Subject: Guest beds on wheels, 3,000 a year

We supply hotels and holiday homes, and need a folding rollaway bed: one adult sleeps on it, then one member of staff folds it and wheels it away. We expect to take 3,000 a year.

It comes with its own mattress, which must take standard 190 x 90 cm sheets. The lying surface should be 450 to 600 mm above the floor. It must carry a 130 kg sleeper, and a 100 kg person who sits anywhere on its long edges. The open bed must not collapse if somebody pushes it along the floor. Apart from the wheels and their fittings, nothing may stand more than 15 mm past the mattress's long sides, because it tears sheets.

Folded, mattress included, it has to pass an 800 mm doorway and stand in a cupboard 1.5 m high. It will cross door strips of about 5 mm, and must stay shut on the way. It must stand still on a hard floor, in use and in store.

Our staff fold it alone. No lift should take more than 150 N, and the bed must not tip at any stage of the folding. The whole bed should weigh at most 50 kg.

It lives indoors and is wiped with a damp cloth. We are aiming at a purchase price of about 190 euros, mattress included.

---

**What has to be carried, and where it has to go**

The 130 kg sleeper is 1,275 N, and the 100 kg sitter is 981 N, possibly all on one long rail. The sitter governs the deck. The doorway and the cupboard govern the fold.

**Folding a 1.9 m bed into a 1.5 m cupboard**

1. *Two halves fold up from a centre trolley.* A one-piece frame tipped on its end would stand about 1.9 m high, too tall for the cupboard. Here each deck turns up 90 degrees on a trolley with four casters, and the mattress doubles between them. The fold of the mattress sinks to the trolley, so its ends reach 508 - 147.5 + 947.5 = 1,308 mm.

2. *Two hinge lines, 356 mm apart.* One shared hinge line would leave no room for a doubled mattress of 2 x 152 = 304 mm. The board faces lie 16 mm above the pivots, so the upright boards stand 356 - 32 = 324 mm apart. With the folded legs outside, the pack is about 693 mm deep.

3. *75 mm casters, two with brakes.* The leading pair carries about 225 N. A 5 mm strip then takes about 130 N of push, against 169 N with 50 mm wheels. The brakes sit diagonally opposite.

**A deck for someone who sits on its edge**

4. *Deck frame: 30 x 20 x 2 mm tube on edge, bent to a U, in S355.* The rail spans about 729 mm from its pivot to its support at the leg. With the whole sitter at mid-span the moment is 981 x 729 / 4 = 179 N m. A person who drops onto the edge counts double, and would take a 20 mm square tube, with a section modulus of about 725 mm³, to 494 MPa, past yield. This one has about 1,340 mm³ and takes 2 x 179,000 / 1,340 = 267 MPa. S235 would yield, so this frame alone gets the dearer steel.

5. *Four slats and a hinge bar under 6 mm plywood.* The largest clear gap between bars is 155 mm. The board supports the foam all over and spreads a knee's load.

6. *The deck's corners lie on rests on the legs.* The sitter's weight at that end goes straight into the legs, and the link pivots only keep them upright.

**Legs that fold in line with the rails**

7. *An inverted U of 25 x 1.5 mm tube at each end.* It is leg, mattress end stop and handle in one. Its top is level with the mattress, at 508 mm.

8. *A four-bar linkage in place of a plain pivot.* A leg pivoted on the rail is simpler. But hoop and deck are both 880 mm wide, so the leg would fold into the rail. Moved outside, its screw heads would reach 440 + 1.6 + 25 + 4.6 = 471 mm from the centre line, 21 mm past the mattress, where 15 is allowed. A narrower deck would cure that, but leave more of the mattress's edge unsupported, where people sit. A 190.5 mm link and a 346 mm brace carry the leg under the deck instead, to within about 9 degrees of parallel. The hoop passes the deck's end with 29 mm of finger room.

9. *A rod ties each leg to the trolley.* Hand latches would have to be worked while holding up a deck. Under the middle of each deck a lever swings with the braces, and a 515 mm rod joins it to an anchor on the trolley. With the deck down, the leg can only stand open. Upright, the rod's line still passes 40 mm from the lever's pivot, so pulling the deck down swings the leg out again.

10. *A tension spring on each lever.* It pulls 20 + 1.07 x (580 - 375) = 239 N with the bed open. It helps the leg in and the deck up, which lowers the force on the hoop that could tip the trolley.

**Staying upright, staying shut**

11. *Welded stops and two hooks.* Tails on the inner hinge plates meet stops on the posts at 90 degrees. A hook on each side then swings over and drops on a stud of the other deck. Its notch is undercut by 4 mm, so a pull keeps it down, and a disc spring gives its pivot drag.

**A mattress that is its own hinge**

12. *One quilted top panel over two foam halves.* The split opens underneath, so the sleeper lies on unbroken cloth. Each half has 60 mm of firm foam under 86 mm of soft. The lower end edge is tucked in by 58 mm for the passing hoop. Wire loops on the rails stop sideways slip. Plain foam blocks in a sewn border need no moulding tool, which serves the price.

**Making it at 3,000 a year**

- Posts, bars, slats, rods and lugs: sawn from 25 and 20 mm square tube and from stock bar, drilled in jigs. Closed tubes have 4 mm vents, some of which also take the board screws.
- Deck frames and hoops: mandrel bent at three times the tube's width (60 and 75 mm on the centre line), with holes clear of the bends.
- Links, braces, hooks, hinge plates, rests, levers and anchors: stamped from 3 or 4 mm steel, with rounded corners. At 12,000 links and 12,000 braces a year, dies pay.
- Weldments: MIG welded in jigs, then powder coated at 80 micrometres. The hinge forks have 3 mm on each side of the trolley rail for weld scatter.
- Boards: routed, countersunk and painted. Feet: injection moulded TPE, ribbed to grip the tube.
- Foam: cut on a band knife. Cloth: cut from the roll and sewn.
- Bought: casters, M6 screws and nuts, tapping screws for the boards, nylon washers, spacers, disc springs, tube plugs and binding tape.
- Leg springs: coiled from 3 mm spring wire, with their end hooks set crosswise.

**Putting it together**

1. Weld and coat trolley, decks and hoops. Plug the decks' rail ends and screw on the boards.
2. Push the caster stems into the posts and cross-screw them.
3. Plug the trolley's rail ends, screw the decks to the trolley, and push the feet on the hoops.
4. Fit links and braces with nylon washers; run the lock nuts down until they just turn. Fit the studs for the hooks.
5. Fit levers and rods. With the decks upright, hook in the springs, at about 40 N. Fit the hooks.
6. Glue the foam to the top panel, close the covers and bind the edges.
7. Lay in the mattress and try the fold.

**Check against the brief**

- Sheets for 190 x 90 cm: met, 1,896 x 900 mm over the binding.
- Lying height: met, 508 mm, between 450 and 600.
- 130 kg sleeper: met. Spread over one deck alone, 638 x 729 / 8 / 1,340 = 43 MPa in each rail. Shared equally by the trolley's three top bars, at mid-span, about 150 MPa against 235.
- 100 kg sitter: met in the rail, 134 MPa against 355, and 267 for one who drops onto it, which needs a drop test. Not shown at the casters: someone right over a trolley corner can put nearly 100 kg on one, and with a quarter of the bed it bears 100 + 45.9 / 4 = 111 kg. A rating of 75 would fall short, so they are bought at 120, at a higher price. That leaves under a tenth to spare, and a drop counts double here too: 2 x 100 + 11 = 211 kg. Their maker must confirm that load for a standing caster, or a stronger one must replace it; either is to be tested there.
- Legs when pushed: held by the rod while the deck is down; drag test to follow.
- Side projection: met, 9 mm at the hook screws, of the 15 allowed.
- Doorway and cupboard: met, about 693 mm deep and 1,308 mm high, against 800 and 1,500.
- Door strips, staying shut, standing still: to be tested.
- Damp cloth: not shown for the springs, which are only blackened and need a finish that resists rust. The frame is powder coated, the boards are painted and the screws zinc plated.
- Lift: estimated at 113 N, to be tested.
- Tipping: missed with a spring broken, at about 1.2 times the moment that the bed's weight holds. With sound springs it is estimated at 0.86, and at 0.95 with 6 kg of bedding and a spring 10% weak. The margin is thin, so this is to be tested. The bed must not be used without its springs. Longer low rails must set the casters wider, within the 800 mm doorway, and two lighter springs replace each one; size both so that the bed stands with a spring broken. The low rails then bend under a sitter, whom the posts now carry straight down to the casters, so their strength is to be checked, for a drop too.
- Mass: estimated at 45.9 kg, of which the deeper deck rails take 1.4. The stronger casters and the changes still to come add to that, so it is to be weighed with all of them.
- Price: not costed. Three outside sizes of tube, S355 in the deck frames only, cut foam and standard bought parts serve it.

Weak spots, accepted where I name no change:

- The rail's wall bears on the 4 mm edge of each rest, and needs a load test there.
- The folded bed has a wheelbase of only 356 mm across its depth, so it should be pushed along its width. The wider casters must steady it this way too.
- Missed: the main hinges have open gaps that can pinch a finger. Flexible covers must close them at every angle; their cloth, cut and fixing have to be worked out. The links can nip one too, where they swing up past the rails, and need guards, which aren't drawn yet.
- Pivots run on screw threads, and the feet are plain cups.
- Missed: unhooked, a light pull opens an upright deck. A catch must hold each deck upright until a hand frees it; its place and its release have to be worked out.

The model that follows lacks five things: the wider casters with their paired springs, a finish that keeps the springs from rusting through, the hinge covers, the link guards and the deck catches. All of them hold up its release, since each keeps somebody from being hurt.

design.py (build123d, millimetres) builds the pieces and their assembly, and ends with product, the parts list, where each made piece names the folder of its shop programs.

FILE: design.py
"""Folding rollaway bed: two decks on a caster trolley, end legs that swing as the decks rise, and a split foam mattress."""
import math

from build123d import *

LENGTH, WIDTH, HEIGHT = 1956, 914, 508
FRAME_Y, DECK_TOP = 440, 356  # outer face of rails and legs; seat of the 6 inch mattress

# Stock and fasteners. A stamped plate is given by its corners (x, y, radius).
BIG, SMALL, TUBE_R = 25, 20, 3  # square tubes and their corner radius
WALL, RAIL_WALL = 1.5, 2
RAIL_DROP = 10  # the deck frame's tube is deeper than wide by this, for a sitter who drops onto its edge
VENT, VENT_END = 4, 120  # vents of a closed tube, which also take the board screws, and their distance from its ends
STRIP_W, THIN, THICK = 20, 3, 4
FLAT_W, FLAT_T, FLAT_END = 16, 6, 10  # flat bar, and its length past a hole
BOARD, BOARD_HOLE, BOARD_SINK = 6, 5, 9.5  # plywood under the mattress, and its countersunk holes
SCREW_D, HOLE = 6, 6.5  # M6 at all pivots
WASHER, HOOK_SPACER, DISC, PLAY = 1.6, 9, 0.8, 0.2
SLEEVE_D, SLEEVE_L, NUT_H = 8, 9, 5.2  # a sleeve covers each stud's thread
FRAME_TOP = DECK_TOP - BOARD
RAIL_Z, EDGE = FRAME_TOP - SMALL / 2, STRIP_W / 2

# Trolley
PIVOT_X, CASTER_H, LOW_BAR_X = 178, 100, 128
HINGE_GAP = 3  # on each side of the top rail, so that the deck's forks take weldments 2 mm off in width
TROLLEY_Y = FRAME_Y - HINGE_GAP - BIG / 2
POST_L, LOW_Z = FRAME_TOP - BIG - CASTER_H, CASTER_H + BIG / 2
POST_HOLES = [((BIG - POST_L) / 2, 0)]
TOP_RAIL_X = PIVOT_X + BIG / 2 + 3  # past the post: a land for the weld, and room for the plug
TOP_RAIL_HOLES = [(x, (BIG - SMALL) / 2) for x in (-PIVOT_X, PIVOT_X)]
CROSS_L, TOP_BAR_X = 2 * TROLLEY_Y - BIG, 80  # the two outer bars under the mattress
STOP_W, STOP_L, TAIL_L = 10, 14, 60  # fold stop and the tail that meets it, a finger's room from the bars
# A plan: from x, to x, half width, corner radius at the first end and at the second
TROLLEY_BOARD = (-138, 138, 320, 5, 5)
TROLLEY_SCREWS = [(x, side * (CROSS_L / 2 - VENT_END)) for x in (-TOP_BAR_X, TOP_BAR_X) for side in (-1, 1)]

# Deck. A U is given as its span, reach and bend radius, on the centre line.
RAIL_GAP, DECK_END = 26, 930  # the rail's end swings clear of the trolley's corner; the hoop passes the deck's end by 29
RAIL_X = PIVOT_X + RAIL_GAP
DECK_U = (2 * FRAME_Y - SMALL, DECK_END - SMALL / 2 - RAIL_X, 3 * SMALL)
HINGE_BAR_X, SLAT_L = RAIL_X + SMALL / 2, 2 * (FRAME_Y - SMALL)
SLAT_X = (320, 465, 625, 800)  # clear of the rail's nuts and the folded lever
DECK_BOARD = (RAIL_X, DECK_END - SMALL / 2, DECK_U[0] / 2, 5, DECK_U[2])
DECK_SCREWS = [(x, side * (SLAT_L / 2 - VENT_END)) for x in (SLAT_X[0], SLAT_X[-1]) for side in (-1, 1)]
LINK_X, HOOK_X, BRACE_X, DRAIN_X, PARK_X = 775, 738, 705, 670, 351  # holes along the rail
DECK_HOLES = [(x - RAIL_X, side) for x in (BRACE_X, HOOK_X, LINK_X) for side in (-1, 1)] + [(PARK_X - RAIL_X, 1)]
DECK_DRAINS = [(DRAIN_X - RAIL_X, side) for side in (-1, 1)]
PLATE_L, KEEL = 60, -18  # the stop plate's lower edge runs on under the hinge bar
STOP_PLATE = [(x, y, THICK / 2) for x, y in (
    (RAIL_GAP + SMALL, KEEL), (RAIL_GAP + SMALL, -EDGE), (RAIL_GAP, -EDGE), (RAIL_GAP, EDGE),
    (-TAIL_L, EDGE), (-TAIL_L, 0), (STOP_L - TAIL_L, 0), (-STRIP_W, KEEL))]
WIRE, LOOP_X, LOOP_U, LOOP_LEAN = 6, 590, (92, 50, 9), 12

# Hook. Its notch is long, so that it takes the stud wherever the decks stand, and undercut, so that a pull keeps it down
NOTCH, UNDERCUT, SEAT = (2 * PIVOT_X - 10, 2 * PIVOT_X + 16), 4, SLEEVE_D / 2
HOOK_L = HOOK_X - PARK_X  # parked, the tongue at its tip lies under the stud
HOOK = [(-EDGE, -EDGE, 9), (NOTCH[0], -EDGE, 3), (NOTCH[0], SEAT, 3), (NOTCH[1] + UNDERCUT, SEAT, 3), (NOTCH[1], -EDGE, 2),
        (HOOK_L + 6, -EDGE, 2), (HOOK_L + 6, -SEAT, 2), (HOOK_L - SEAT - 1, -SEAT, 3), (HOOK_L - SEAT - 1, EDGE, 3), (-EDGE, EDGE, 9)]

# Legs
LEG_X, BRACE_Z, LEG_BAR_Z, HOOP_DRAIN_Z = (LENGTH - BIG) / 2, 112, 88, 385
FOOT_W, FOOT_H, FLANGE_W, SOLE = 32, 40, 37, 5
FOOT_BORE, FOOT_RIB = BIG - 0.4, 0.4  # it grips the tube by 1.2 over the ribs
REST_L, REST_H = 82, 18  # a rest laps each leg's inner face round the link's screw, and reaches across under the deck's corner
REST_Y, REST_SEAT = FRAME_Y - BIG - THICK, -SMALL / 2 - RAIL_DROP
REST = [(EDGE, REST_SEAT - REST_H, 3), (EDGE, EDGE, 3), (-22, EDGE, 10), (-45, REST_SEAT, 4), (-REST_L, REST_SEAT, 2), (-REST_L, REST_SEAT - REST_H, 10)]
HOOP_U = (2 * FRAME_Y - BIG, HEIGHT - BIG / 2 - SOLE, 3 * BIG)
HOOP_HOLES = [(z - SOLE, side) for z in (BRACE_Z, RAIL_Z) for side in (-1, 1)]
HOOP_DRAINS = [(HOOP_DRAIN_Z - SOLE, 1)]
LINK_L = LEG_X - LINK_X
BRACE_L = math.hypot(LEG_X - BRACE_X, RAIL_Z - BRACE_Z)
BRACE_SLOPE = math.degrees(math.atan2(RAIL_Z - BRACE_Z, LEG_X - BRACE_X))
LEG_FOLD = 150  # the link's swing when the deck stands on its fold stops; a leg that is pushed 5 degrees further lays its links on the nuts beside them

# Leg drive, under the middle of each deck. A lever swings with the braces, and a rod ties it to an anchor on the trolley:
# the leg stands open whenever the deck is down, and cannot fold without raising the deck
# The fold ends with the rod 40 short of the lever's pivot, its dead centre, so a pull on the deck swings the leg out. The hooks keep the bed shut.
ANCHOR_AT, EAR, EYE = (315, 205), (165, 0), 9.5  # the rod's pins, on the trolley and on the lever; half the lever's width
EAR_AT = tuple(Vector(BRACE_X, RAIL_Z) + Vector(EAR).rotate(Axis.Z, -BRACE_SLOPE))[:2]
ROD_L = math.dist(ANCHOR_AT, EAR_AT)
ROD_SLOPE = math.degrees(math.asin((EAR_AT[1] - ANCHOR_AT[1]) / ROD_L))
LEVER = [(-EYE, -EYE, 9), (95, -EYE, 15), (EAR[0] - 8, -STRIP_W, 12), (EAR[0] + 8, -STRIP_W, 12),
         (BRACE_L + EYE, -EYE, 9), (BRACE_L + EYE, EYE, 9), (-EYE, EYE, 9)]
ANCHOR_X, ANCHOR_Z = ANCHOR_AT[0] - LOW_BAR_X, ANCHOR_AT[1] - LOW_Z
JAW = SMALL / 2 + PLAY  # the anchor sits astride the low cross bar, and is welded to three of its faces
ANCHOR = [(-SMALL, -SMALL / 2, 2), (-JAW, -SMALL / 2, 2), (-JAW, SMALL / 2, 2), (JAW, SMALL / 2, 2), (JAW, -SMALL / 2, 2), (SMALL, -SMALL / 2, 2),
          (SMALL, ANCHOR_Z - 50, 12), (ANCHOR_X + 12, ANCHOR_Z - 12, 10), (ANCHOR_X + 12, ANCHOR_Z + 12, 10), (-SMALL, ANCHOR_Z - 10, 30)]
# Flat bars: from x, to x, holes
ROD = (-FLAT_END, ROD_L + FLAT_END, [0, ROD_L])
LEVER_BAR = (SLAT_X[2] + SMALL / 2 - BRACE_X, SLAT_X[3] - SMALL / 2 - BRACE_X, [0])
LEVER_LUG = (LEG_BAR_Z + SMALL / 2 - BRACE_Z, FLAT_END, [0])

# Planes of the strips: their inner faces. Link and brace share one, and the hook passes over their screws.
LINK_Y, HOOK_Y, FLAT_Y = FRAME_Y + WASHER, FRAME_Y + HOOK_SPACER + WASHER, THICK / 2 + WASHER
TAIL_Y = TROLLEY_Y - BIG / 2 - HINGE_GAP - THICK
PLUG_HEAD, PLUG_SHANK = 3, 11.5

# Leg spring, from a lug under the hinge bar to a stud on the lever. It helps the leg in and the deck up,
# so that a hand on the hoop does not tip the trolley while the other half stands upright
SPRING_WIRE, SPRING_D, SPRING_COILS, SPRING_FREE = 3, 22, 112.25, 375  # the odd quarter turn sets its hooks crosswise
SPRING_ARM, SPRING_HEAD_Y = 110, THICK / 2 + NUT_H + SLEEVE_L  # the stud's place along the lever, and the face under its head
SPRING_Y = SPRING_HEAD_Y - SPRING_WIRE / 2
SPRING_FROM = Vector(HINGE_BAR_X, -SPRING_Y, RAIL_Z - SMALL / 2 + LEVER_LUG[0])
SPRING_TO = Vector(BRACE_X, -SPRING_Y, RAIL_Z) + Vector(SPRING_ARM, 0).rotate(Axis.Y, BRACE_SLOPE)
SPRING_START = 1  # the first hook is drawn this far off the middle of the lug's hole
SPRING_L = (SPRING_TO - SPRING_FROM).length - SPRING_START + (SLEEVE_D + SPRING_WIRE) / 2

# Casters: 75 mm, with the 21.5 mm square stem for 25 x 1.5 tube
WHEEL_D, WHEEL_W, TRAIL, SWIVEL, BRAKE_ON = 75, 24, 28, 30, 11.7
STEM, STEM_H, RACE_H, ROOF, FORK_W, FORK_T, KINGPIN, AXLE, RIVET = 21.5, 50, 5, 17, 32, 2, 10, 8, 4
AXLE_AT, RIVET_AT = (-TRAIL, WHEEL_D / 2 - CASTER_H), (-33, -19.5)

# Mattress, from the deck upward
CLOTH, QUILT, HINGE_BAND = 1, 4, 20  # the quilt bends in a band to each side of the split
STITCH_ROWS, STITCH_PITCH, STITCH_W, STITCH_DEEP = 36, 76, 2, 0.3  # diamond quilting
TAPE_W, TAPE_T, TAPE_R, TAPE_LAP, TAPE_SKIN = 12, 4, 3, 10, 0.5  # the binding's bead, and its leg on the panel
MATTRESS_H = HEIGHT - DECK_TOP
PAD_Z, PAD_H = TAPE_SKIN + CLOTH, MATTRESS_H - QUILT - TAPE_SKIN
BASE_H, CORE_CHAMFER = 60, 50  # the firm lower layer of foam; the upper one's outer corners
BASE_TOP = PAD_Z + BASE_H
# Plans of a half, from the split. Its lower edge is tucked in, at the end so far that the hoop swings past without pressing it
BOTTOM, WAIST, TOP = (8, 886, 430, 60, 40), (0.5, 931, 446, 6, 55), (0.5, 944, 446, 6, 55)
TUCK = {TAPE_W: BOTTOM, 28: (4, 906, 437, 37, 45), 44: (1.5, 920, 443, 18, 50), BASE_TOP: WAIST}
BELLY = {BASE_TOP: WAIST, 100: (0.5, 942, 449, 6, 55), MATTRESS_H - TAPE_W: TOP}
TOP_PANEL = (-TOP[1], TOP[1], TOP[2], TOP[4], TOP[4])

ABOVE, BELOW = (Align.CENTER, Align.CENTER, Align.MIN), (Align.CENTER, Align.CENTER, Align.MAX)


def sketch_tube(size, wall, drop=0):
    """Square, or deeper by a drop on its lower side."""
    with BuildSketch() as section:
        with Locations((0, -drop / 2)):
            RectangleRounded(size, size + drop, TUBE_R)
            RectangleRounded(size - 2 * wall, size + drop - 2 * wall, TUBE_R - wall, mode=Mode.SUBTRACT)
    return section.sketch


def straight_tube(size, length, holes=(), wall=WALL):
    """Along x, centred. It has cross holes at (x, z), or else two vents underneath."""
    with BuildPart() as tube:
        with BuildSketch(Plane.YZ):
            add(sketch_tube(size, wall))
        extrude(amount=length / 2, both=True)
        if holes:
            with Locations(*[(x, 0, z) for x, z in holes]):
                Cylinder(HOLE / 2, 2 * size, rotation=(90, 0, 0), mode=Mode.SUBTRACT)
        else:
            with GridLocations(length - 2 * VENT_END, 0, 2, 1):
                Cylinder(VENT / 2, size, align=BELOW, mode=Mode.SUBTRACT)
    return tube.part


def bent_u(section, span, reach, radius):
    """A flat U: its ends stand on x = 0, its back lies at x = reach."""
    with BuildPart() as u:
        with BuildLine() as path:
            FilletPolyline((0, -span / 2), (reach, -span / 2), (reach, span / 2), (0, span / 2), radius=radius)
        with BuildSketch(Plane.YZ):
            with Locations((-span / 2, 0)):
                add(section)
        sweep(path=path.line)
    return u.part


def drilled_u(size, wall, u, holes, drains=(), drop=0):
    """Holes go through both walls, drains through the outer one."""
    with BuildPart() as frame:
        add(bent_u(sketch_tube(size, wall, drop), *u))
        with Locations(*[(x, side * u[0] / 2) for x, side in holes], *[(x, side * (u[0] / 2 + size)) for x, side in drains]):
            Cylinder(HOLE / 2, 2 * size, rotation=(90, 0, 0), mode=Mode.SUBTRACT)
    return frame.part


def flat_strip(length, holes):
    with BuildPart() as strip:
        with BuildSketch():
            SlotCenterPoint((length / 2, 0), (0, 0), STRIP_W)
            with Locations(*[(x, 0) for x in holes]):
                Circle(HOLE / 2, mode=Mode.SUBTRACT)
        extrude(amount=THIN)
    return strip.part


def stamped_plate(corners, thickness, holes=()):
    with BuildPart() as plate:
        with BuildSketch() as outline:
            Polygon(*[corner[:2] for corner in corners], align=None)
            for x, y, radius in corners:
                fillet(outline.vertices().sort_by_distance((x, y))[0], radius)
            for at in holes:
                with Locations(at):
                    Circle(HOLE / 2, mode=Mode.SUBTRACT)
        extrude(amount=thickness)
    return plate.part


def flat_bar(start, end, holes):
    with BuildPart() as bar:
        with Locations(((start + end) / 2, 0)):
            Box(end - start, FLAT_W, FLAT_T, align=ABOVE)
        with Locations(*[(x, 0, FLAT_T) for x in holes]):
            Hole(HOLE / 2)
    return bar.part


def sketch_plan(x0, x1, half, r0, r1, grow=0):
    with BuildSketch() as plan:
        with Locations(((x0 + x1) / 2, 0)):
            Rectangle(x1 - x0 + 2 * grow, 2 * (half + grow))
        fillet(plan.vertices().group_by(Axis.X)[0], r0 + grow)
        fillet(plan.vertices().group_by(Axis.X)[-1], r1 + grow)
    return plan.sketch


def panel(plan, thickness, screws=()):
    with BuildPart() as sheet:
        with BuildSketch():
            add(sketch_plan(*plan))
        extrude(amount=thickness)
        for x, y in screws:
            with Locations((x, y, thickness)):
                CounterSinkHole(BOARD_HOLE / 2, BOARD_SINK / 2, counter_sink_angle=90)
    return sheet.part


def make_post():
    return straight_tube(BIG, POST_L, POST_HOLES)


def make_top_rail():
    return straight_tube(BIG, 2 * TOP_RAIL_X, TOP_RAIL_HOLES)


def make_low_rail():
    return straight_tube(BIG, 2 * PIVOT_X - BIG)


def make_cross_bar():
    return straight_tube(SMALL, CROSS_L)


def make_fold_stop():
    with BuildPart() as stop:
        Box(STOP_W, STOP_W, STOP_L, align=ABOVE)
    return stop.part


def make_trolley_board():
    return panel(TROLLEY_BOARD, BOARD, TROLLEY_SCREWS)


def make_deck_frame():
    return drilled_u(SMALL, RAIL_WALL, DECK_U, DECK_HOLES, DECK_DRAINS, RAIL_DROP)


def make_hinge_bar():
    # It closes the deck's U and carries the stop plates
    return straight_tube(SMALL, SLAT_L, wall=RAIL_WALL)


def make_slat():
    return straight_tube(SMALL, SLAT_L)


def make_deck_board():
    # It carries the foam all over, and shares a knee's load among the slats
    return panel(DECK_BOARD, BOARD, DECK_SCREWS)


def make_retainer():
    with BuildSketch() as wire:
        Circle(WIRE / 2)
    return bent_u(wire.sketch, *LOOP_U)


def make_hinge_plate():
    return flat_strip(PLATE_L, [0])


def make_stop_plate():
    # The inner hinge plate. Its tail meets the fold stop when the deck is upright
    return stamped_plate(STOP_PLATE, THICK, [(0, 0)])


def make_hook():
    """On the folded bed it swings outward, over the top, and drops on the other deck's stud."""
    return stamped_plate(HOOK, THIN, [(0, 0)])


def make_leg_hoop():
    return drilled_u(BIG, WALL, HOOP_U, HOOP_HOLES, HOOP_DRAINS)


def make_leg_bar():
    return straight_tube(SMALL, 2 * (FRAME_Y - BIG))


def make_brace():
    return flat_strip(BRACE_L, [0, BRACE_L])


def make_link():
    return flat_strip(LINK_L, [0, LINK_L])


def make_deck_rest():
    # The deck's corner lies on it, so that links and braces only keep the leg upright
    return stamped_plate(REST, THICK, [(0, 0)])


def make_lever():
    return stamped_plate(LEVER, THICK, [(0, 0), (SPRING_ARM, 0), EAR, (BRACE_L, 0)])


def make_anchor():
    return stamped_plate(ANCHOR, THICK, [(ANCHOR_X, ANCHOR_Z)])


def make_rod():
    return flat_bar(*ROD)


def make_lever_bar():
    return flat_bar(*LEVER_BAR)


def make_lever_lug():
    return flat_bar(*LEVER_LUG)


def make_leg_spring():
    # One hook passes through the lug's hole, the other lies behind the stud's head.
    # The coils are drawn as a plain tube, and the hooks only to the fitted length, the middle of their wire
    wire, loop = SPRING_WIRE / 2, (SPRING_D - SPRING_WIRE) / 2
    with BuildPart() as spring:
        with Locations((0, 0, SPRING_L / 2)):
            Cylinder(SPRING_D / 2, SPRING_L - 4 * loop + 2 * SPRING_WIRE)
            Cylinder(loop - wire, SPRING_L - 4 * loop - 2 * SPRING_WIRE, mode=Mode.SUBTRACT)
        with Locations(Plane((0, 0, loop), (1, 0, 0), (0, 1, 0)), Plane((0, 0, SPRING_L - loop), (0, 1, 0), (1, 0, 0))):
            Torus(loop, wire, major_angle=270, align=None)
        Box(2 * SPRING_D, 2 * SPRING_D, SPRING_L, align=ABOVE, mode=Mode.INTERSECT)
    return spring.part


def make_foot():
    with BuildPart() as foot:
        with BuildSketch():
            RectangleRounded(FLANGE_W, FLANGE_W, TUBE_R + 1)
        extrude(amount=SOLE, taper=2)
        with BuildSketch(Plane.XY.offset(SOLE)):
            RectangleRounded(FOOT_W, FOOT_W, TUBE_R + 1)
        extrude(amount=FOOT_H - SOLE, taper=1)
        with BuildSketch(Plane.XY.offset(SOLE)):
            RectangleRounded(FOOT_BORE, FOOT_BORE, 1)
        extrude(amount=FOOT_H, mode=Mode.SUBTRACT)
        fillet(foot.edges().group_by(Axis.Z)[-1], 1)
        with BuildSketch(Plane.XY.offset(SOLE)):
            with PolarLocations(FOOT_BORE / 2 - FOOT_RIB + 1.5, 4):
                Circle(1.5)
        extrude(amount=FOOT_H - 2 * SOLE)
    return foot.part


def pad(skin=0, bottom=PAD_Z, top=PAD_H):
    """A mattress half, less a skin: it bellies out between two upright seams."""
    with BuildPart() as body:
        for rows in (TUCK, BELLY):
            for z, row in rows.items():
                with BuildSketch(Plane.XY.offset(z)):
                    add(sketch_plan(*row, -skin))
            loft()
        extrude(body.faces().sort_by(Axis.Z)[0], amount=min(TUCK) - bottom)
        extrude(body.faces().sort_by(Axis.Z)[-1], amount=top - max(BELLY))
    return body.part


def make_cover():
    # The border of one half. The seam allowances lie turned in the binding's bead
    with BuildPart() as cover:
        add(pad())
        add(pad(CLOTH), mode=Mode.SUBTRACT)
    return cover.part


def make_core():
    # The upper layer of foam. Its corners at the split are square, so that the two halves butt from side to side
    x0, x1, half, r0, _ = WAIST
    with BuildPart() as core:
        with Locations(((x0 + x1) / 2, 0)):
            Box(x1 - x0 - 2 * CLOTH, 2 * (half - r0), PAD_H - BASE_TOP, align=ABOVE)
        chamfer(core.edges().filter_by(Axis.Z).group_by(Axis.X)[-1], CORE_CHAMFER)
    return core.part


def make_base_layer():
    # The lower layer, cut to the bottom panel's size
    with BuildPart() as base:
        add(sketch_plan(*BOTTOM[:4], BOTTOM[3], -CLOTH))
        extrude(amount=BASE_H)
    return base.part


def make_bottom_panel():
    return panel(BOTTOM, CLOTH)


def make_top_panel():
    """It spans both halves, and is the mattress's hinge."""
    with BuildPart() as quilt:
        add(panel(TOP_PANEL, QUILT))
        for angle in (45, -45):
            with BuildSketch(Plane.XY.offset(QUILT)):
                with GridLocations(STITCH_PITCH, 0, STITCH_ROWS, 1):
                    Rectangle(LENGTH, STITCH_W, rotation=angle)
                add(sketch_plan(*TOP_PANEL, -TAPE_LAP), mode=Mode.INTERSECT)
            extrude(amount=-STITCH_DEEP, mode=Mode.SUBTRACT)
    return quilt.part


# Bought parts
def make_tape(plan):
    """Woven binding, as sewn round a panel: one leg on the panel, and a bead over the seam."""
    with BuildPart() as tape:
        add(sketch_plan(*plan, TAPE_T))
        extrude(amount=TAPE_W)
        fillet(tape.edges().filter_by(Plane.XY), TAPE_R)
        for z, grow in ((TAPE_SKIN, 0), (0, -TAPE_LAP)):
            with BuildSketch(Plane.XY.offset(z)):
                add(sketch_plan(*plan, grow))
            extrude(amount=TAPE_W, mode=Mode.SUBTRACT)
    return tape.part


def make_top_tape():
    # It runs unbroken round the whole top; its halves are drawn apart so that it folds with the mattress
    with BuildPart() as tape:
        add(make_tape(TOP_PANEL))
        split(bisect_by=Plane.YZ)
    return tape.part


def make_caster_stem():
    with BuildPart() as stem:
        Cylinder(21, RACE_H, align=BELOW)
        fillet(stem.edges().group_by(Axis.Z)[-1], 3)
        Box(STEM, STEM, STEM_H, align=ABOVE)
        fillet(stem.edges().filter_by(Axis.Z).group_by(Axis.Z)[-1], 2)
        Cylinder(KINGPIN / 2, ROOF + 1, align=BELOW)
        with Locations((0, 0, -ROOF - PLAY)):
            Cylinder(8, 2, align=BELOW)
        with Locations((0, 0, BIG / 2)):
            Cylinder(HOLE / 2, BIG, rotation=(90, 0, 0), mode=Mode.SUBTRACT)
    return stem.part

def make_caster_fork(braked=False):
    with BuildPart() as fork:
        with Locations((0, 0, -RACE_H)):
            Cylinder(25, ROOF - RACE_H, align=BELOW)
        fillet(fork.edges().group_by(Axis.Z)[-1], 4)
        with BuildSketch(Plane.XZ) as cheek:
            Polygon((19, -14), (-38, -14), (-38, -72), (-18, -72), (19, -28), align=None)
            fillet(cheek.vertices().group_by(Axis.Y)[0], 9)
            fillet(cheek.vertices().group_by(Axis.X)[-1].sort_by(Axis.Y)[0], 20)
            for at, d in [(AXLE_AT, AXLE)] + [(RIVET_AT, RIVET)] * braked:
                with Locations(at):
                    Circle(d / 2, mode=Mode.SUBTRACT)
        extrude(amount=FORK_W / 2, both=True)
        with Locations((0, 0, -ROOF)):
            Box(2 * WHEEL_D, FORK_W - 2 * FORK_T, WHEEL_D, align=BELOW, mode=Mode.SUBTRACT)
        Hole((KINGPIN + PLAY) / 2)
    return fork.part


def make_caster_wheel():
    with BuildPart() as wheel:
        Cylinder(WHEEL_D / 2, WHEEL_W)
        fillet(wheel.edges().filter_by(GeomType.CIRCLE), 5)
        with Locations((0, 0, WHEEL_W / 2), (0, 0, -WHEEL_W / 2)):
            Cylinder(22, 10, mode=Mode.SUBTRACT)
        Cylinder(9, FORK_W - 2 * FORK_T - 3 * PLAY)
        Hole((AXLE + PLAY) / 2)
    return wheel.part

def make_caster_axle():
    with BuildPart() as axle:
        with BuildSketch(Plane.XY.offset(FORK_W / 2), Plane.XY.offset(-FORK_W / 2 - 5)):
            RegularPolygon(6.5, 6, major_radius=False)
        extrude(amount=5)
        Cylinder(AXLE / 2, FORK_W + 13)
    return axle.part


def make_brake_pedal():
    inside = FORK_W / 2 + PLAY
    with BuildPart() as pedal:
        with BuildSketch(Plane.XZ) as side:
            Polygon((-26, -17.5), (-41, -13), (-72, -17), (-90, -13), (-91, -17), (-72, -24), (-40, -26), (-26, -26), align=None)
            fillet(side.vertices(), 1.5)
        extrude(amount=inside + FORK_T, both=True)
        with BuildSketch(Plane.XZ):
            Polygon((-20, -10), (-42, -10), (-42, -15.5), (-70, -19), (-70, -30), (-20, -30), align=None)
        extrude(amount=inside, both=True, mode=Mode.SUBTRACT)
        with BuildSketch(Plane.XZ):
            with Locations((-52, -21.5)):
                SlotOverall(13, 8, rotation=90)  # the shoe
        extrude(amount=WHEEL_W / 3, both=True)
        with Locations((RIVET_AT[0], 0, RIVET_AT[1])):
            Cylinder((RIVET + PLAY) / 2, 2 * FORK_W, rotation=(90, 0, 0), mode=Mode.SUBTRACT)
    return pedal.part


def make_pedal_rivet():
    grip = FORK_W + 2 * FORK_T + 3 * PLAY
    with BuildPart() as rivet:
        Cylinder(RIVET, grip + 4)
        fillet(rivet.edges().filter_by(GeomType.CIRCLE), 1.8)
        Cylinder(RIVET + 1, grip, mode=Mode.SUBTRACT)
        Cylinder(RIVET / 2, grip)
    return rivet.part


def make_screw(length):
    """ISO 7045 M6 pan head."""
    with BuildPart() as screw:
        Cylinder(6, 4.6, align=ABOVE)
        fillet(screw.edges().group_by(Axis.Z)[-1], 2.5)
        with BuildSketch(screw.faces().sort_by(Axis.Z)[-1]):
            Rectangle(6.5, 1.2)
            Rectangle(1.2, 6.5)
        extrude(amount=-2.5, mode=Mode.SUBTRACT)
        Cylinder(SCREW_D / 2, length, align=BELOW)
    return screw.part


def make_board_screw():
    """ISO 7050 ST4.8 x 16."""
    with BuildPart() as screw:
        Cone(2.4, BOARD_SINK / 2, BOARD_SINK / 2 - 2.4, align=BELOW)
        Cylinder(2.4, 16, align=BELOW)
        with BuildSketch():
            Rectangle(5, 1)
            Rectangle(1, 5)
        extrude(amount=-1.8, mode=Mode.SUBTRACT)
    return screw.part


def make_nut(height):
    """M6: ISO 4032, or ISO 7040 with its nylon collar."""
    with BuildPart() as nut:
        with BuildSketch():
            RegularPolygon(5, 6, major_radius=False)
        extrude(amount=NUT_H)
        Cylinder(4.7, height, align=ABOVE)
        Hole(SCREW_D / 2)
    return nut.part


def make_ring(outside, length):
    """A washer, spacer or sleeve for M6."""
    with BuildPart() as ring:
        Cylinder(outside / 2, length, align=ABOVE)
        Hole(3.2)
    return ring.part


def make_plug(size, wall, drop=0):
    # A ribbed end plug for the tubes. Its ribs, 0.5 over the bore, are drawn pressed flat
    grip = size - 2 * wall + 0.06
    with BuildPart() as plug:
        with BuildSketch(Plane.YZ):
            with Locations((0, -drop / 2)):
                RectangleRounded(size, size + drop, TUBE_R)
        extrude(amount=PLUG_HEAD)
        with BuildSketch(Plane.YZ):
            with Locations((0, -drop / 2)):
                RectangleRounded(grip, grip + drop, TUBE_R - wall)
                Rectangle(grip - 4, grip + drop - 4, mode=Mode.SUBTRACT)
        extrude(amount=-PLUG_SHANK)
    return plug.part


# Places. The left half is the right one turned about z; copies 1 and 2 are on the right, 3 and 4 on the left.
SIDES, ACROSS = (-1, 1), Rot(0, 0, 90)


def halves(*places):
    return [Rot(0, 0, turn) * place for turn in (0, 180) for place in places]


def both(x, z=RAIL_Z):
    return [(x, z, side) for side in SIDES]


def facing(spots, y, way=1):
    """At spots (x, z, side) on each half, with z pointing out of the bed, or into it (way -1)."""
    return halves(*[Location((x, side * y, z), (-90 * side * way, 0, 0)) for x, z, side in spots])


def on_edge(spots, y, thick=0, angle=0):
    """A strip standing on edge, with its inner face at y."""
    return halves(*[Location((x, side * y + thick * (side > 0), z), (90, 0, angle)) for x, z, side in spots])


def mirrored(x, y, z):
    return halves(*[Pos(x, side * y, z) for side in SIDES])


CORNERS = mirrored(PIVOT_X, TROLLEY_Y, CASTER_H)
FORKS = [Pos(corner.position) * Rot(0, 0, SWIVEL) for corner in CORNERS]
PLAIN, BRAKED = FORKS[0::2], FORKS[1::2]  # the brakes are diagonally opposite
AT_AXLE, AT_RIVET = (Location((x, 0, z), (90, 0, 0)) for x, z in (AXLE_AT, RIVET_AT))
LOOPS = halves(*[Location((LOOP_X, side * (FRAME_Y - TUBE_R), FRAME_TOP - TUBE_R), (-side * LOOP_LEAN, 0, 0)) * Pos(0, 0, TUBE_R) for side in SIDES])
STUDS, HOOK_PIVOT = [(HOOK_X, RAIL_Z, -1), (PARK_X, RAIL_Z, 1)], [(HOOK_X, RAIL_Z, 1)]
DRIVE = LEVER_TOP, LEVER_FOOT, ROD_END, ROD_FOOT = [(*at, 1) for at in ((BRACE_X, RAIL_Z), (LEG_X, BRACE_Z), EAR_AT, ANCHOR_AT)]
SPRING_STUD = [(SPRING_TO.X, SPRING_TO.Z, -1)]
VENTS_UP = ACROSS * Rot(180, 0, 0)
# At the pivots a lock nut clamps nothing: it is run down until the play is left.
BOLTS = {  # length, spots, y under the head, y under the lock nut, y under a nylon washer
    "Caster screw": (35, both(PIVOT_X, LOW_Z), TROLLEY_Y + BIG / 2, TROLLEY_Y - BIG / 2, None),
    "Pivot screw": (50, both(PIVOT_X), FRAME_Y + THIN, TAIL_Y, FRAME_Y - WASHER),
    "Link screw": (35, both(LINK_X), LINK_Y + THIN + PLAY, FRAME_Y - SMALL, FRAME_Y),
    "Leg screw": (45, both(LEG_X), LINK_Y + THIN + PLAY, REST_Y, FRAME_Y),
    "Brace screw": (35, both(BRACE_X), LINK_Y + THIN + PLAY, FRAME_Y - SMALL, FRAME_Y),
    "Low screw": (40, both(LEG_X, BRACE_Z), LINK_Y + THIN + PLAY, FRAME_Y - BIG, FRAME_Y),
    "Drive screw": (20, DRIVE, FLAT_Y + FLAT_T + PLAY, -THICK / 2, THICK / 2),
    "Stud": (45, STUDS, FRAME_Y + NUT_H + SLEEVE_L, FRAME_Y - SMALL, None),  # locked between its two nuts at 2 N m, which the rail's walls bear
    "Hook screw": (45, HOOK_PIVOT, HOOK_Y + THIN + DISC, FRAME_Y - SMALL, HOOK_Y - WASHER),  # presses its disc spring: 1 N m of drag, three times the hook's weight
    "Spring stud": (30, SPRING_STUD, SPRING_HEAD_Y, -THICK / 2, None),  # locked on the lever between its two nuts
}
WASHERS = {name: row for name, row in BOLTS.items() if row[4]}


def copies(piece, places, turn=Location()):
    return [at * turn * piece for at in places]


def screws(name):
    length, spots, head_y, *_ = BOLTS[name]
    return copies(make_screw(length), facing(spots, head_y))


if __name__ == "__main__":
    cross_bar = make_cross_bar()
    assembly = Compound(children=[
        *copies(make_post(), CORNERS, Location((0, 0, POST_L / 2), (0, -90, 0))),  # Post
        *copies(make_top_rail(), halves(Pos(0, -TROLLEY_Y, FRAME_TOP - BIG / 2))),  # Top rail
        *copies(make_low_rail(), halves(Pos(0, -TROLLEY_Y, LOW_Z))),  # Low rail
        *copies(cross_bar, halves(Pos(LOW_BAR_X, 0, LOW_Z)), ACROSS),  # Cross bar
        *copies(cross_bar, [Pos(x, 0, RAIL_Z) for x in (-TOP_BAR_X, 0, TOP_BAR_X)], VENTS_UP),  # Cross bar
        *copies(make_fold_stop(), mirrored(PIVOT_X + STOP_W / 2, TROLLEY_Y - (BIG + STOP_W) / 2, RAIL_Z - TAIL_L)),  # Fold stop
        Pos(0, 0, FRAME_TOP) * make_trolley_board(),  # Trolley board-1
        *copies(make_deck_frame(), halves(Pos(RAIL_X, 0, RAIL_Z))),  # Deck frame
        *copies(make_hinge_bar(), halves(Pos(HINGE_BAR_X, 0, RAIL_Z)), ACROSS),  # Hinge bar
        *copies(make_slat(), halves(*[Pos(x, 0, RAIL_Z) for x in SLAT_X]), VENTS_UP),  # Slat
        *copies(make_deck_board(), halves(Pos(0, 0, FRAME_TOP))),  # Deck board
        *copies(make_hinge_plate(), on_edge(both(PIVOT_X), FRAME_Y, THIN)),  # Hinge plate
        *copies(make_stop_plate(), on_edge(both(PIVOT_X), TAIL_Y, THICK)),  # Stop plate
        *copies(make_retainer(), LOOPS, ACROSS * Rot(0, -90, 0)),  # Retainer
        *copies(make_hook(), facing(HOOK_PIVOT, HOOK_Y), Rot(0, 0, 180)),  # Hook
        *copies(make_leg_hoop(), halves(Location((LEG_X, 0, SOLE), (0, -90, 0)))),  # Leg hoop
        *copies(make_leg_bar(), halves(Pos(LEG_X, 0, LEG_BAR_Z)), ACROSS),  # Leg bar
        *copies(make_foot(), mirrored(LEG_X, FRAME_Y - BIG / 2, 0)),  # Foot
        *copies(make_deck_rest(), on_edge(both(LEG_X), REST_Y, THICK)),  # Deck rest
        *copies(make_link(), on_edge(both(LINK_X), LINK_Y, THIN)),  # Link
        *copies(make_brace(), on_edge(both(BRACE_X), LINK_Y, THIN, -BRACE_SLOPE)),  # Brace
        *copies(make_anchor(), on_edge([(LOW_BAR_X, LOW_Z, 1)], -THICK / 2, THICK)),  # Anchor
        *copies(make_lever(), on_edge([LEVER_TOP], -THICK / 2, THICK, -BRACE_SLOPE)),  # Lever
        *copies(make_lever_bar(), on_edge([LEVER_TOP], FLAT_Y, FLAT_T)),  # Lever bar
        *copies(make_lever_lug(), on_edge([LEVER_FOOT], FLAT_Y, FLAT_T, 90)),  # Lever lug
        *copies(make_lever_lug(), on_edge([(SPRING_FROM.X, SPRING_FROM.Z, -1)], SPRING_Y - FLAT_T / 2, FLAT_T, -90)),  # Lever lug
        *copies(make_leg_spring(), halves(Plane(SPRING_FROM, (0, 1, 0), SPRING_TO - SPRING_FROM).offset(SPRING_START).location)),  # Leg spring
        *copies(make_rod(), on_edge([ROD_FOOT], FLAT_Y, FLAT_T, ROD_SLOPE)),  # Rod
        *copies(make_cover(), halves(Pos(0, 0, DECK_TOP))),  # Cover
        *copies(make_core(), halves(Pos(0, 0, DECK_TOP + BASE_TOP))),  # Core
        *copies(make_base_layer(), halves(Pos(0, 0, DECK_TOP + PAD_Z))),  # Base layer
        *copies(make_bottom_panel(), halves(Pos(0, 0, DECK_TOP + TAPE_SKIN))),  # Bottom panel
        Pos(0, 0, DECK_TOP + PAD_H) * make_top_panel(),  # Top panel-1
        *copies(make_tape(BOTTOM), halves(Pos(0, 0, DECK_TOP))),  # Bottom tape
        *copies(make_top_tape(), halves(Location((0, 0, HEIGHT), (180, 0, 0)))),  # Top tape
        *copies(make_caster_stem(), CORNERS),  # Caster stem
        *copies(make_caster_fork(), PLAIN),  # Caster fork
        *copies(make_caster_fork(braked=True), BRAKED),  # Brake fork
        *copies(make_caster_wheel(), FORKS, AT_AXLE),  # Caster wheel
        *copies(make_caster_axle(), FORKS, AT_AXLE),  # Caster axle
        *copies(make_brake_pedal(), BRAKED),  # Brake pedal
        *copies(make_pedal_rivet(), BRAKED, AT_RIVET),  # Pedal rivet
        *screws("Caster screw"),  # Caster screw
        *screws("Pivot screw"),  # Pivot screw
        *screws("Link screw"),  # Link screw
        *screws("Leg screw"),  # Leg screw
        *screws("Brace screw"),  # Brace screw
        *screws("Low screw"),  # Low screw
        *screws("Drive screw"),  # Drive screw
        *screws("Stud"),  # Stud
        *screws("Hook screw"),  # Hook screw
        *screws("Spring stud"),  # Spring stud
        *copies(make_board_screw(), [*halves(*[Pos(at) for at in DECK_SCREWS]), *[Pos(at) for at in TROLLEY_SCREWS]], Pos(0, 0, DECK_TOP)),  # Board screw
        *copies(make_nut(NUT_H), facing(STUDS, FRAME_Y) + facing(SPRING_STUD, THICK / 2)),  # Stud nut
        *copies(make_ring(SLEEVE_D, SLEEVE_L), facing(STUDS, FRAME_Y + NUT_H) + facing(SPRING_STUD, THICK / 2 + NUT_H)),  # Stud sleeve
        *copies(make_nut(7), [at for _, spots, _, y, _ in BOLTS.values() for at in facing(spots, y, -1)]),  # Lock nut
        *copies(make_ring(12, WASHER), [at for _, spots, _, _, y in WASHERS.values() for at in facing(spots, y)]),  # Washer
        *copies(make_ring(10, HOOK_SPACER), facing(HOOK_PIVOT, FRAME_Y)),  # Hook spacer
        *copies(make_ring(12.5, DISC), facing(HOOK_PIVOT, HOOK_Y + THIN)),  # Disc spring
        *copies(make_plug(BIG, WALL), mirrored(TOP_RAIL_X, TROLLEY_Y, FRAME_TOP - BIG / 2)),  # Trolley plug
        *copies(make_plug(SMALL, RAIL_WALL, RAIL_DROP), mirrored(RAIL_X, FRAME_Y - SMALL / 2, RAIL_Z), Rot(0, 0, 180)),  # Rail plug
    ])

    def made(names, material, finish):
        return {name: {"folder": name.lower().replace(" ", "_"), "material": material, "finish": finish} for name in names.split(", ")}

    def bought(what, material, finish, grams):
        return {"bought": what, "material": material, "finish": finish, "grams": grams}

    def put(way, travel, *names):
        return {"put": list(names), "from": list(way), "travel": travel}

    def mate(piece, table, screw, n):
        """The nut or washer of a screw's copy n."""
        before = list(table)[:list(table).index(screw)]
        return f"{piece}-{n + sum(2 * len(table[name][1]) for name in before)}"

    def washer(screw, n):
        return mate("Washer", WASHERS, screw, n)

    def bolt(screw, n):
        return [f"{screw}-{n}", mate("Lock nut", BOLTS, screw, n)]

    def pivots(n, *names):
        return [piece for screw in names for piece in (*bolt(screw, n), washer(screw, n))]

    def fit_bolt(screw, n):
        out = facing(BOLTS[screw][1], FRAME_Y)[n - 1].z_axis.direction
        return [put(out, 60, bolt(screw, n)[0]), put(-out, 15, bolt(screw, n)[1])]

    def hinge(name, on, at, axis, **more):
        return {"name": name, "type": "hinge", "on": on, "moves": name, "at": list(at), "axis": list(axis), **more}

    def fold(seconds, link, sink):
        return {"seconds": seconds, "move": {"link 1": link, "link 3": link, "mattress": -sink}}

    CASTER, BLACK, UP, DOWN = "swivel caster 75 mm, 21.5 mm square stem, 120 kg", "#1c1c1c matt paint", (0, 0, 1), (0, 0, -1)
    pieces = {
        **made("Post, Top rail, Low rail, Cross bar, Fold stop, Hinge bar, Slat, Hinge plate, Stop plate, Retainer, Hook, "
               "Leg hoop, Leg bar, Deck rest, Link, Brace, Anchor, Lever, Lever bar, Lever lug, Rod", "mild steel S235", BLACK),
        **made("Deck frame", "structural steel S355", BLACK),  # one rail takes most of a sitter
        **made("Leg spring", "spring steel", "blackened steel"),  # wire of EN 10270-1 grade SH
        **made("Deck board, Trolley board", "plywood", BLACK),
        **made("Foot", "TPE", "#2e2e2e plastic"),
        **made("Core, Base layer", "foam", "#e8e0c8 foam"),
        # The ticking is mostly air and weighs 1.3 kg in all; with it and that foam the bed weighs 45.9 kg
        **made("Cover, Bottom panel", "fabric", "#cdaebc fabric"),
        **made("Top panel", "fabric", "#e39fbb fabric"),
        "Top tape": bought("woven mattress binding tape, one run of 5.6 m round both halves", "fabric", "#d98c9f fabric", 25),
        "Bottom tape": bought("woven mattress binding tape, 3.4 m", "fabric", "#d98c9f fabric", 30),
        **{name: bought(CASTER, "steel", BLACK, 110) for name in ("Caster stem", "Caster fork", "Brake fork")},
        "Caster wheel": bought(CASTER, "rubber", "black rubber", 100),
        "Caster axle": bought(CASTER, "steel", "zinc steel", 25),
        "Brake pedal": bought(CASTER, "steel", BLACK, 40),
        "Pedal rivet": bought(CASTER, "steel", "zinc steel", 5),
        **{name: {"bought": f"ISO7045 M6x{length}", "finish": "zinc steel"} for name, (length, *_) in BOLTS.items()},  # ordered in class 8.8
        "Lock nut": {"bought": "ISO7040 M6", "finish": "zinc steel"},
        "Stud nut": {"bought": "ISO4032 M6", "finish": "zinc steel"},
        "Washer": {"bought": "NYLON M6", "finish": "black plastic"},
        "Board screw": bought("countersunk tapping screw ISO 7050 ST4.8 x 16", "steel", "zinc steel", 2)
        | {"threads": [{"male": True, "d": 4.8, "pitch": -1.6, "from": [0, 0, -3], "to": [0, 0, -16]}]},
        "Stud sleeve": bought(f"steel spacer 6.4 x {SLEEVE_D} x {SLEEVE_L}", "steel", "zinc steel", 1.3),
        "Hook spacer": bought(f"nylon spacer 6.4 x 10 x {HOOK_SPACER}", "PA6", "black plastic", 0.5),
        "Disc spring": bought("disc spring DIN 2093 A 12.5, pressed to 600 N", "spring steel", "blackened steel", 0.5),
        "Trolley plug": bought(f"square tube plug {BIG} x {BIG}", "LDPE", "black plastic", 3.4),
        "Rail plug": bought(f"rectangular tube plug {SMALL + RAIL_DROP} x {SMALL}", "LDPE", "black plastic", 3.2),
    }
    slats = [[f"Slat-{len(SLAT_X) * k + n + 1}" for n in range(len(SLAT_X))] for k in (0, 1)]
    board_screws = [[f"Board screw-{4 * k + n}" for n in range(1, 5)] for k in range(3)]
    bodies = {"trolley": [], "mattress": ["Top panel-1"]}
    joins, joints, loops, stops, limbs, followers, springs, groups, frame, mattress = [], [], [], [], [], [], [], [], [], [{"put": ["Top panel-1"]}]

    # All welds are MIG, and each weldment is powder coated before it gets its boards, plugs, feet and screws.
    # Trolley: two side frames, five cross bars and two anchors
    for k, posts, inward in ((1, (1, 4), (0, 1, 0)), (2, (2, 3), (0, -1, 0))):
        groups.append({"group": f"side {k}", "steps": [{"put": [f"Low rail-{k}"]}, put(DOWN, 30, *[f"Post-{n}" for n in posts]),
                                                       put(UP, 30, f"Top rail-{k}"), put(inward, 20, *[f"Fold stop-{n}" for n in posts])]})
        joins += [[f"Post-{n}", other, "weld"] for n in posts for other in (f"Low rail-{k}", f"Top rail-{k}", f"Fold stop-{n}")]
        joins += [[f"Cross bar-{n}", f"{'Low' if n < 3 else 'Top'} rail-{k}", "weld"] for n in range(1, 6)]
        joins += [[f"Trolley plug-{n}", f"Top rail-{k}", "press"] for n in posts] + [[f"Anchor-{k}", f"Cross bar-{k}", "weld"]]
    frame += [{"put": ["@side 1"]}, put((0, 1, 0), 30, *[f"Cross bar-{n}" for n in range(1, 6)]), put((0, 1, 0), 30, "@side 2"),
              put(UP, 30, "Anchor-1", "Anchor-2"), put(UP, 20, "Trolley board-1"), put(UP, 20, *board_screws[2])]

    # Casters
    for n, at in enumerate(FORKS, 1):
        k, braked, swivel, across = (n + 1) // 2, n % 2 == 0, f"swivel {n}", (at * AT_AXLE).z_axis.direction
        bodies[swivel] = [f"Brake fork-{k}", f"Caster axle-{n}", f"Pedal rivet-{k}"] if braked else [f"Caster fork-{k}", f"Caster axle-{n}"]
        bodies[f"wheel {n}"], pedal = [f"Caster wheel-{n}"], [f"Brake pedal-{k}"] * braked
        joints += [hinge(swivel, "trolley", at.position, UP), hinge(f"wheel {n}", swivel, (at * AT_AXLE).position, -across)]
        if braked:
            bodies[f"brake {k}"] = pedal
            joints.append(hinge(f"brake {k}", swivel, (at * AT_RIVET).position, across, range=[0, BRAKE_ON], holds_by=[*pedal, f"Brake fork-{k}"]))
            stops.append({"joint": f"brake {k}", "at": BRAKE_ON, "between": [*pedal, f"Caster wheel-{n}"]})
        frame += [put(DOWN, STEM_H + 5, f"Caster stem-{n}", f"Caster wheel-{n}", *bodies[swivel], *pedal), *fit_bolt("Caster screw", n)]

    # Each end: deck, leg, drive, hook and mattress half. The user takes the hoop's top bar, and deck and leg move as one.
    FOLDED = {"link 1": LEG_FOLD, "link 3": LEG_FOLD}

    for k, (end, s) in enumerate((("right", 1), ("left", -1)), 1):
        deck, leg, lever, rod, hook = (f"{end} {name}" for name in ("deck", "leg", "lever", "rod", "hook"))
        axis, outer, inner, pair = (0, s, 0), (s, 0, 0), (-s, 0, 0), (2 * k - 1, 2 * k)
        rail, board, lever_bar, hoop, leg_bar, lug = (f"{name}-{k}" for name in ("Deck frame", "Deck board", "Lever bar", "Leg hoop", "Leg bar", "Lever lug"))
        bars, rests, pins = [f"Hinge bar-{k}"] + slats[k - 1], [f"Deck rest-{n}" for n in pair], range(4 * k - 3, 4 * k + 1)
        top, foot, ear, anchor = ((s * x, 0, z) for x, z, _ in DRIVE)
        spring, spring_lug, stud_seat = f"Leg spring-{k}", f"Lever lug-{k + 2}", [f"Stud nut-{k + 4}", f"Stud sleeve-{k + 4}"]
        bodies[deck] = [rail, *bars, lever_bar, spring_lug, spring, board, *board_screws[k - 1], *pivots(k, "Hook screw"), f"Hook spacer-{k}", f"Disc spring-{k}"]
        bodies[leg], bodies[hook], bodies[rod] = [hoop, leg_bar, lug, *rests], [f"Hook-{k}"], [f"Rod-{k}"]
        bodies[lever] = [f"Lever-{k}", *[piece for n in pins[:3] for piece in pivots(n, "Drive screw")], *stud_seat, *bolt("Spring stud", k)]
        joins += [[bar, rail, "weld"] for bar in bars] + [[lever_bar, bar, "weld"] for bar in bars[3:]] + [[spring_lug, bars[0], "weld"]]
        joins += [[piece, hoop, "weld"] for piece in (leg_bar, *rests)] + [[lug, leg_bar, "weld"]]
        # The deck follows the link, from level to 90 degrees, where its tails meet the fold stops.
        joints += [hinge(deck, "trolley", (s * PIVOT_X, 0, RAIL_Z), (0, -s, 0)), hinge(lever, deck, top, axis), hinge(rod, lever, ear, axis),
                   hinge(hook, deck, (s * HOOK_X, s * HOOK_Y, RAIL_Z), (0, -s, 0), range=[0, 270], holds_by=[f"Disc spring-{k}", f"Hook-{k}"],
                         after=FOLDED | {"mattress": -PAD_H})]
        loops += [{"between": [lever, leg], "at": foot, "axis": axis}, {"between": [rod, "trolley"], "at": anchor, "axis": axis}]
        springs.append({"copy": spring, "from": [deck, (s * SPRING_FROM.X, -s * SPRING_Y, SPRING_FROM.Z)], "to": [lever, (s * SPRING_TO.X, -s * SPRING_Y, SPRING_TO.Z)]})
        stops += [{"joint": hook, "at": 0, "between": [f"Hook-{k}", f"Stud sleeve-{2 * k}"]},
                  {"joint": hook, "at": 270, "between": [f"Hook-{k}", f"Stud sleeve-{5 - 2 * k}"]}]
        deck_steps, linkage = [{"put": [rail]}, put(UP, 30, *bars), put(UP, 20, lever_bar), put(DOWN, 20, spring_lug)], []
        frame += [put(outer, 15, *[f"Trolley plug-{n}" for n in pair]), put(UP, 40, f"@{deck}")]
        for n, y in zip(pair, (-s, s)):
            arm, out, knee = f"Link-{n}", (0, y, 0), (s * LEG_X, y * LINK_Y, RAIL_Z)
            bodies[deck] += [f"{name}-{n}" for name in ("Hinge plate", "Stop plate", "Retainer", "Rail plug", "Stud nut", "Stud sleeve")]
            bodies[deck] += [*pivots(n, "Pivot screw", "Link screw", "Brace screw"), *bolt("Stud", n)]
            bodies[leg] += [f"Foot-{n}", *pivots(n, "Leg screw", "Low screw")]
            bodies[f"link {n}"], bodies[f"brace {n}"] = [arm], [f"Brace-{n}"]
            joins += [[f"Hinge plate-{n}", rail, "weld"], [f"Stop plate-{n}", bars[0], "weld"], [f"Retainer-{n}", rail, "weld"],
                      [f"Rail plug-{n}", rail, "press"], [f"Foot-{n}", hoop, "press"]]
            joints.append(hinge(f"link {n}", deck, (s * LINK_X, y * LINK_Y, RAIL_Z), axis))
            if n == pair[0]:
                joints[-1] |= {"range": [0, LEG_FOLD], "holds_by": "hand"}
                joints.append(hinge(leg, f"link {n}", knee, axis))
                stops += [{"joint": f"link {n}", "at": 0, "between": [f"Deck rest-{n}", rail]},
                          {"joint": f"link {n}", "at": LEG_FOLD, "between": [f"Stop plate-{n}", f"Fold stop-{n}"]}]
            else:
                loops.append({"between": [f"link {n}", leg], "at": knee, "axis": axis})
            joints.append(hinge(f"brace {n}", deck, (s * BRACE_X, y * LINK_Y, RAIL_Z), axis))
            loops.append({"between": [f"brace {n}", leg], "at": (s * LEG_X, y * LINK_Y, BRACE_Z), "axis": axis})
            deck_steps += [put(out, 20, f"Hinge plate-{n}"), put(inner, 20, f"Stop plate-{n}"), put(UP, 20, f"Retainer-{n}")]
            frame += [put(UP, 20, washer("Pivot screw", n)), *fit_bolt("Pivot screw", n)]
            for strip, ends in ((arm, ("Link screw", "Leg screw")), (f"Brace-{n}", ("Brace screw", "Low screw"))):
                linkage += [put(out, 20, *[washer(screw, n) for screw in ends]), put(out, 20, strip), *fit_bolt(ends[0], n), *fit_bolt(ends[1], n)]
            linkage += [put(out, 20, f"Stud nut-{n}"), put(out, 20, f"Stud sleeve-{n}"), *fit_bolt("Stud", n)]
        for strip, y, ends in ((f"Lever-{k}", -s, pins[:2]), (f"Rod-{k}", s, pins[2:])):
            linkage += [{"put": names, "path": [[0, 20 * y, 0], [-40 * s, 0, 0], [0, 0, -250]]} for names in ([washer("Drive screw", n) for n in ends], [strip])]
            linkage += [step for n in ends for step in fit_bolt("Drive screw", n)]
        linkage += [*[put((0, -s, 0), 20, piece) for piece in stud_seat], *fit_bolt("Spring stud", k), put((0, -s, 0), 40, spring)]
        groups += [{"group": deck, "steps": [*deck_steps, put(inner, 15, *[f"Rail plug-{n}" for n in pair]), put(UP, 60, board), put(UP, 20, *board_screws[k - 1])]},
                   {"group": leg, "steps": [{"put": [hoop]}, put(inner, 50, leg_bar, *rests), put(UP, 20, lug), put(DOWN, 40, *[f"Foot-{n}" for n in pair])]}]
        frame += [put(outer, 60, f"@{leg}"), *linkage, put(axis, 20, f"Hook spacer-{k}"), put(axis, 20, washer("Hook screw", k)),
                  put(DOWN, 30, f"Hook-{k}"), put(axis, 20, f"Disc spring-{k}"), *fit_bolt("Hook screw", k)]
        core, base, cover, bottom, tape, top_tape = half = [f"{name}-{k}" for name in ("Core", "Base layer", "Cover", "Bottom panel", "Bottom tape", "Top tape")]
        bodies["mattress"] += half
        joins += [[core, "Top panel-1", "glue"], [base, core, "glue"], [tape, bottom, "sew"], [top_tape, "Top panel-1", "sew"]]
        joins += [[cover, other, "sew"] for other in ("Top panel-1", top_tape, bottom, tape)]
        mattress += [put(DOWN, 20, core), put(DOWN, 20, base), put(DOWN, MATTRESS_H, cover), put(DOWN, 20, bottom), put(DOWN, 20, tape), put(UP, 20, top_tape)]
        x0, x1 = sorted((s * HINGE_BAND, s * LENGTH / 2))
        limbs.append({"name": f"{end} half", "of": "Top panel-1", "box": [[x0, -WIDTH / 2, -1], [x1, WIDTH / 2, QUILT + 1]],
                      "at": [s * TOP[0], 0, HEIGHT], "axis": [0, -s, 0], "range": [0, 90], "with": half})
        followers.append({"joint": f"{end} half", "between": [bottom, board], "toward": -1})

    # The mattress lies loose: its halves fold along the top, lean on the rising decks, and sink onto the trolley by their weight.
    # They are taken as stiff, and their sinking as a slide
    joints.append({"name": "mattress", "type": "slide", "on": "trolley", "moves": "mattress", "at": [0, 0, HEIGHT], "axis": UP,
                   "range": [-PAD_H, 0], "lifts_off": True, "holds_by": "load", "after": FOLDED})
    stops.append({"joint": "mattress", "at": -PAD_H, "between": ["Top panel-1", "Trolley board-1"]})

    product = {
        "name": "Folding rollaway bed",
        "yearly": 3000,
        "pieces": pieces, "bodies": bodies, "joins": joins, "joints": joints, "loops": loops, "stops": stops, "limbs": limbs, "followers": followers, "springs": springs,
        # It rolls only when folded, its feet off the floor, and then any way, since the casters swivel
        "rolls": {"along": list(FORKS[0].x_axis.direction), "wheels": [[f"wheel {n}", f"Caster wheel-{n}"] for n in range(1, 5)]},
        "order": [*groups, *frame, {"group": "mattress", "steps": mattress}, put(UP, 200, "@mattress")],
        "show": [fold(1.1, 45, 5), fold(0.9, 90, 55), fold(1.3, LEG_FOLD, PAD_H),
                 {"move": {"right hook": 270, "left hook": 270}, "seconds": 1.4}, {"move": {"roll": 300}, "seconds": 1.3}],
        # A sleeper, and a sitter on one deck
        "carries": [{"on": ["Deck board-1", "Deck board-2", "Trolley board-1"], "newtons": 1500}, {"on": ["Deck board-1"], "newtons": 1200}],
        "spec": {"size": [LENGTH, WIDTH, HEIGHT]},
    }
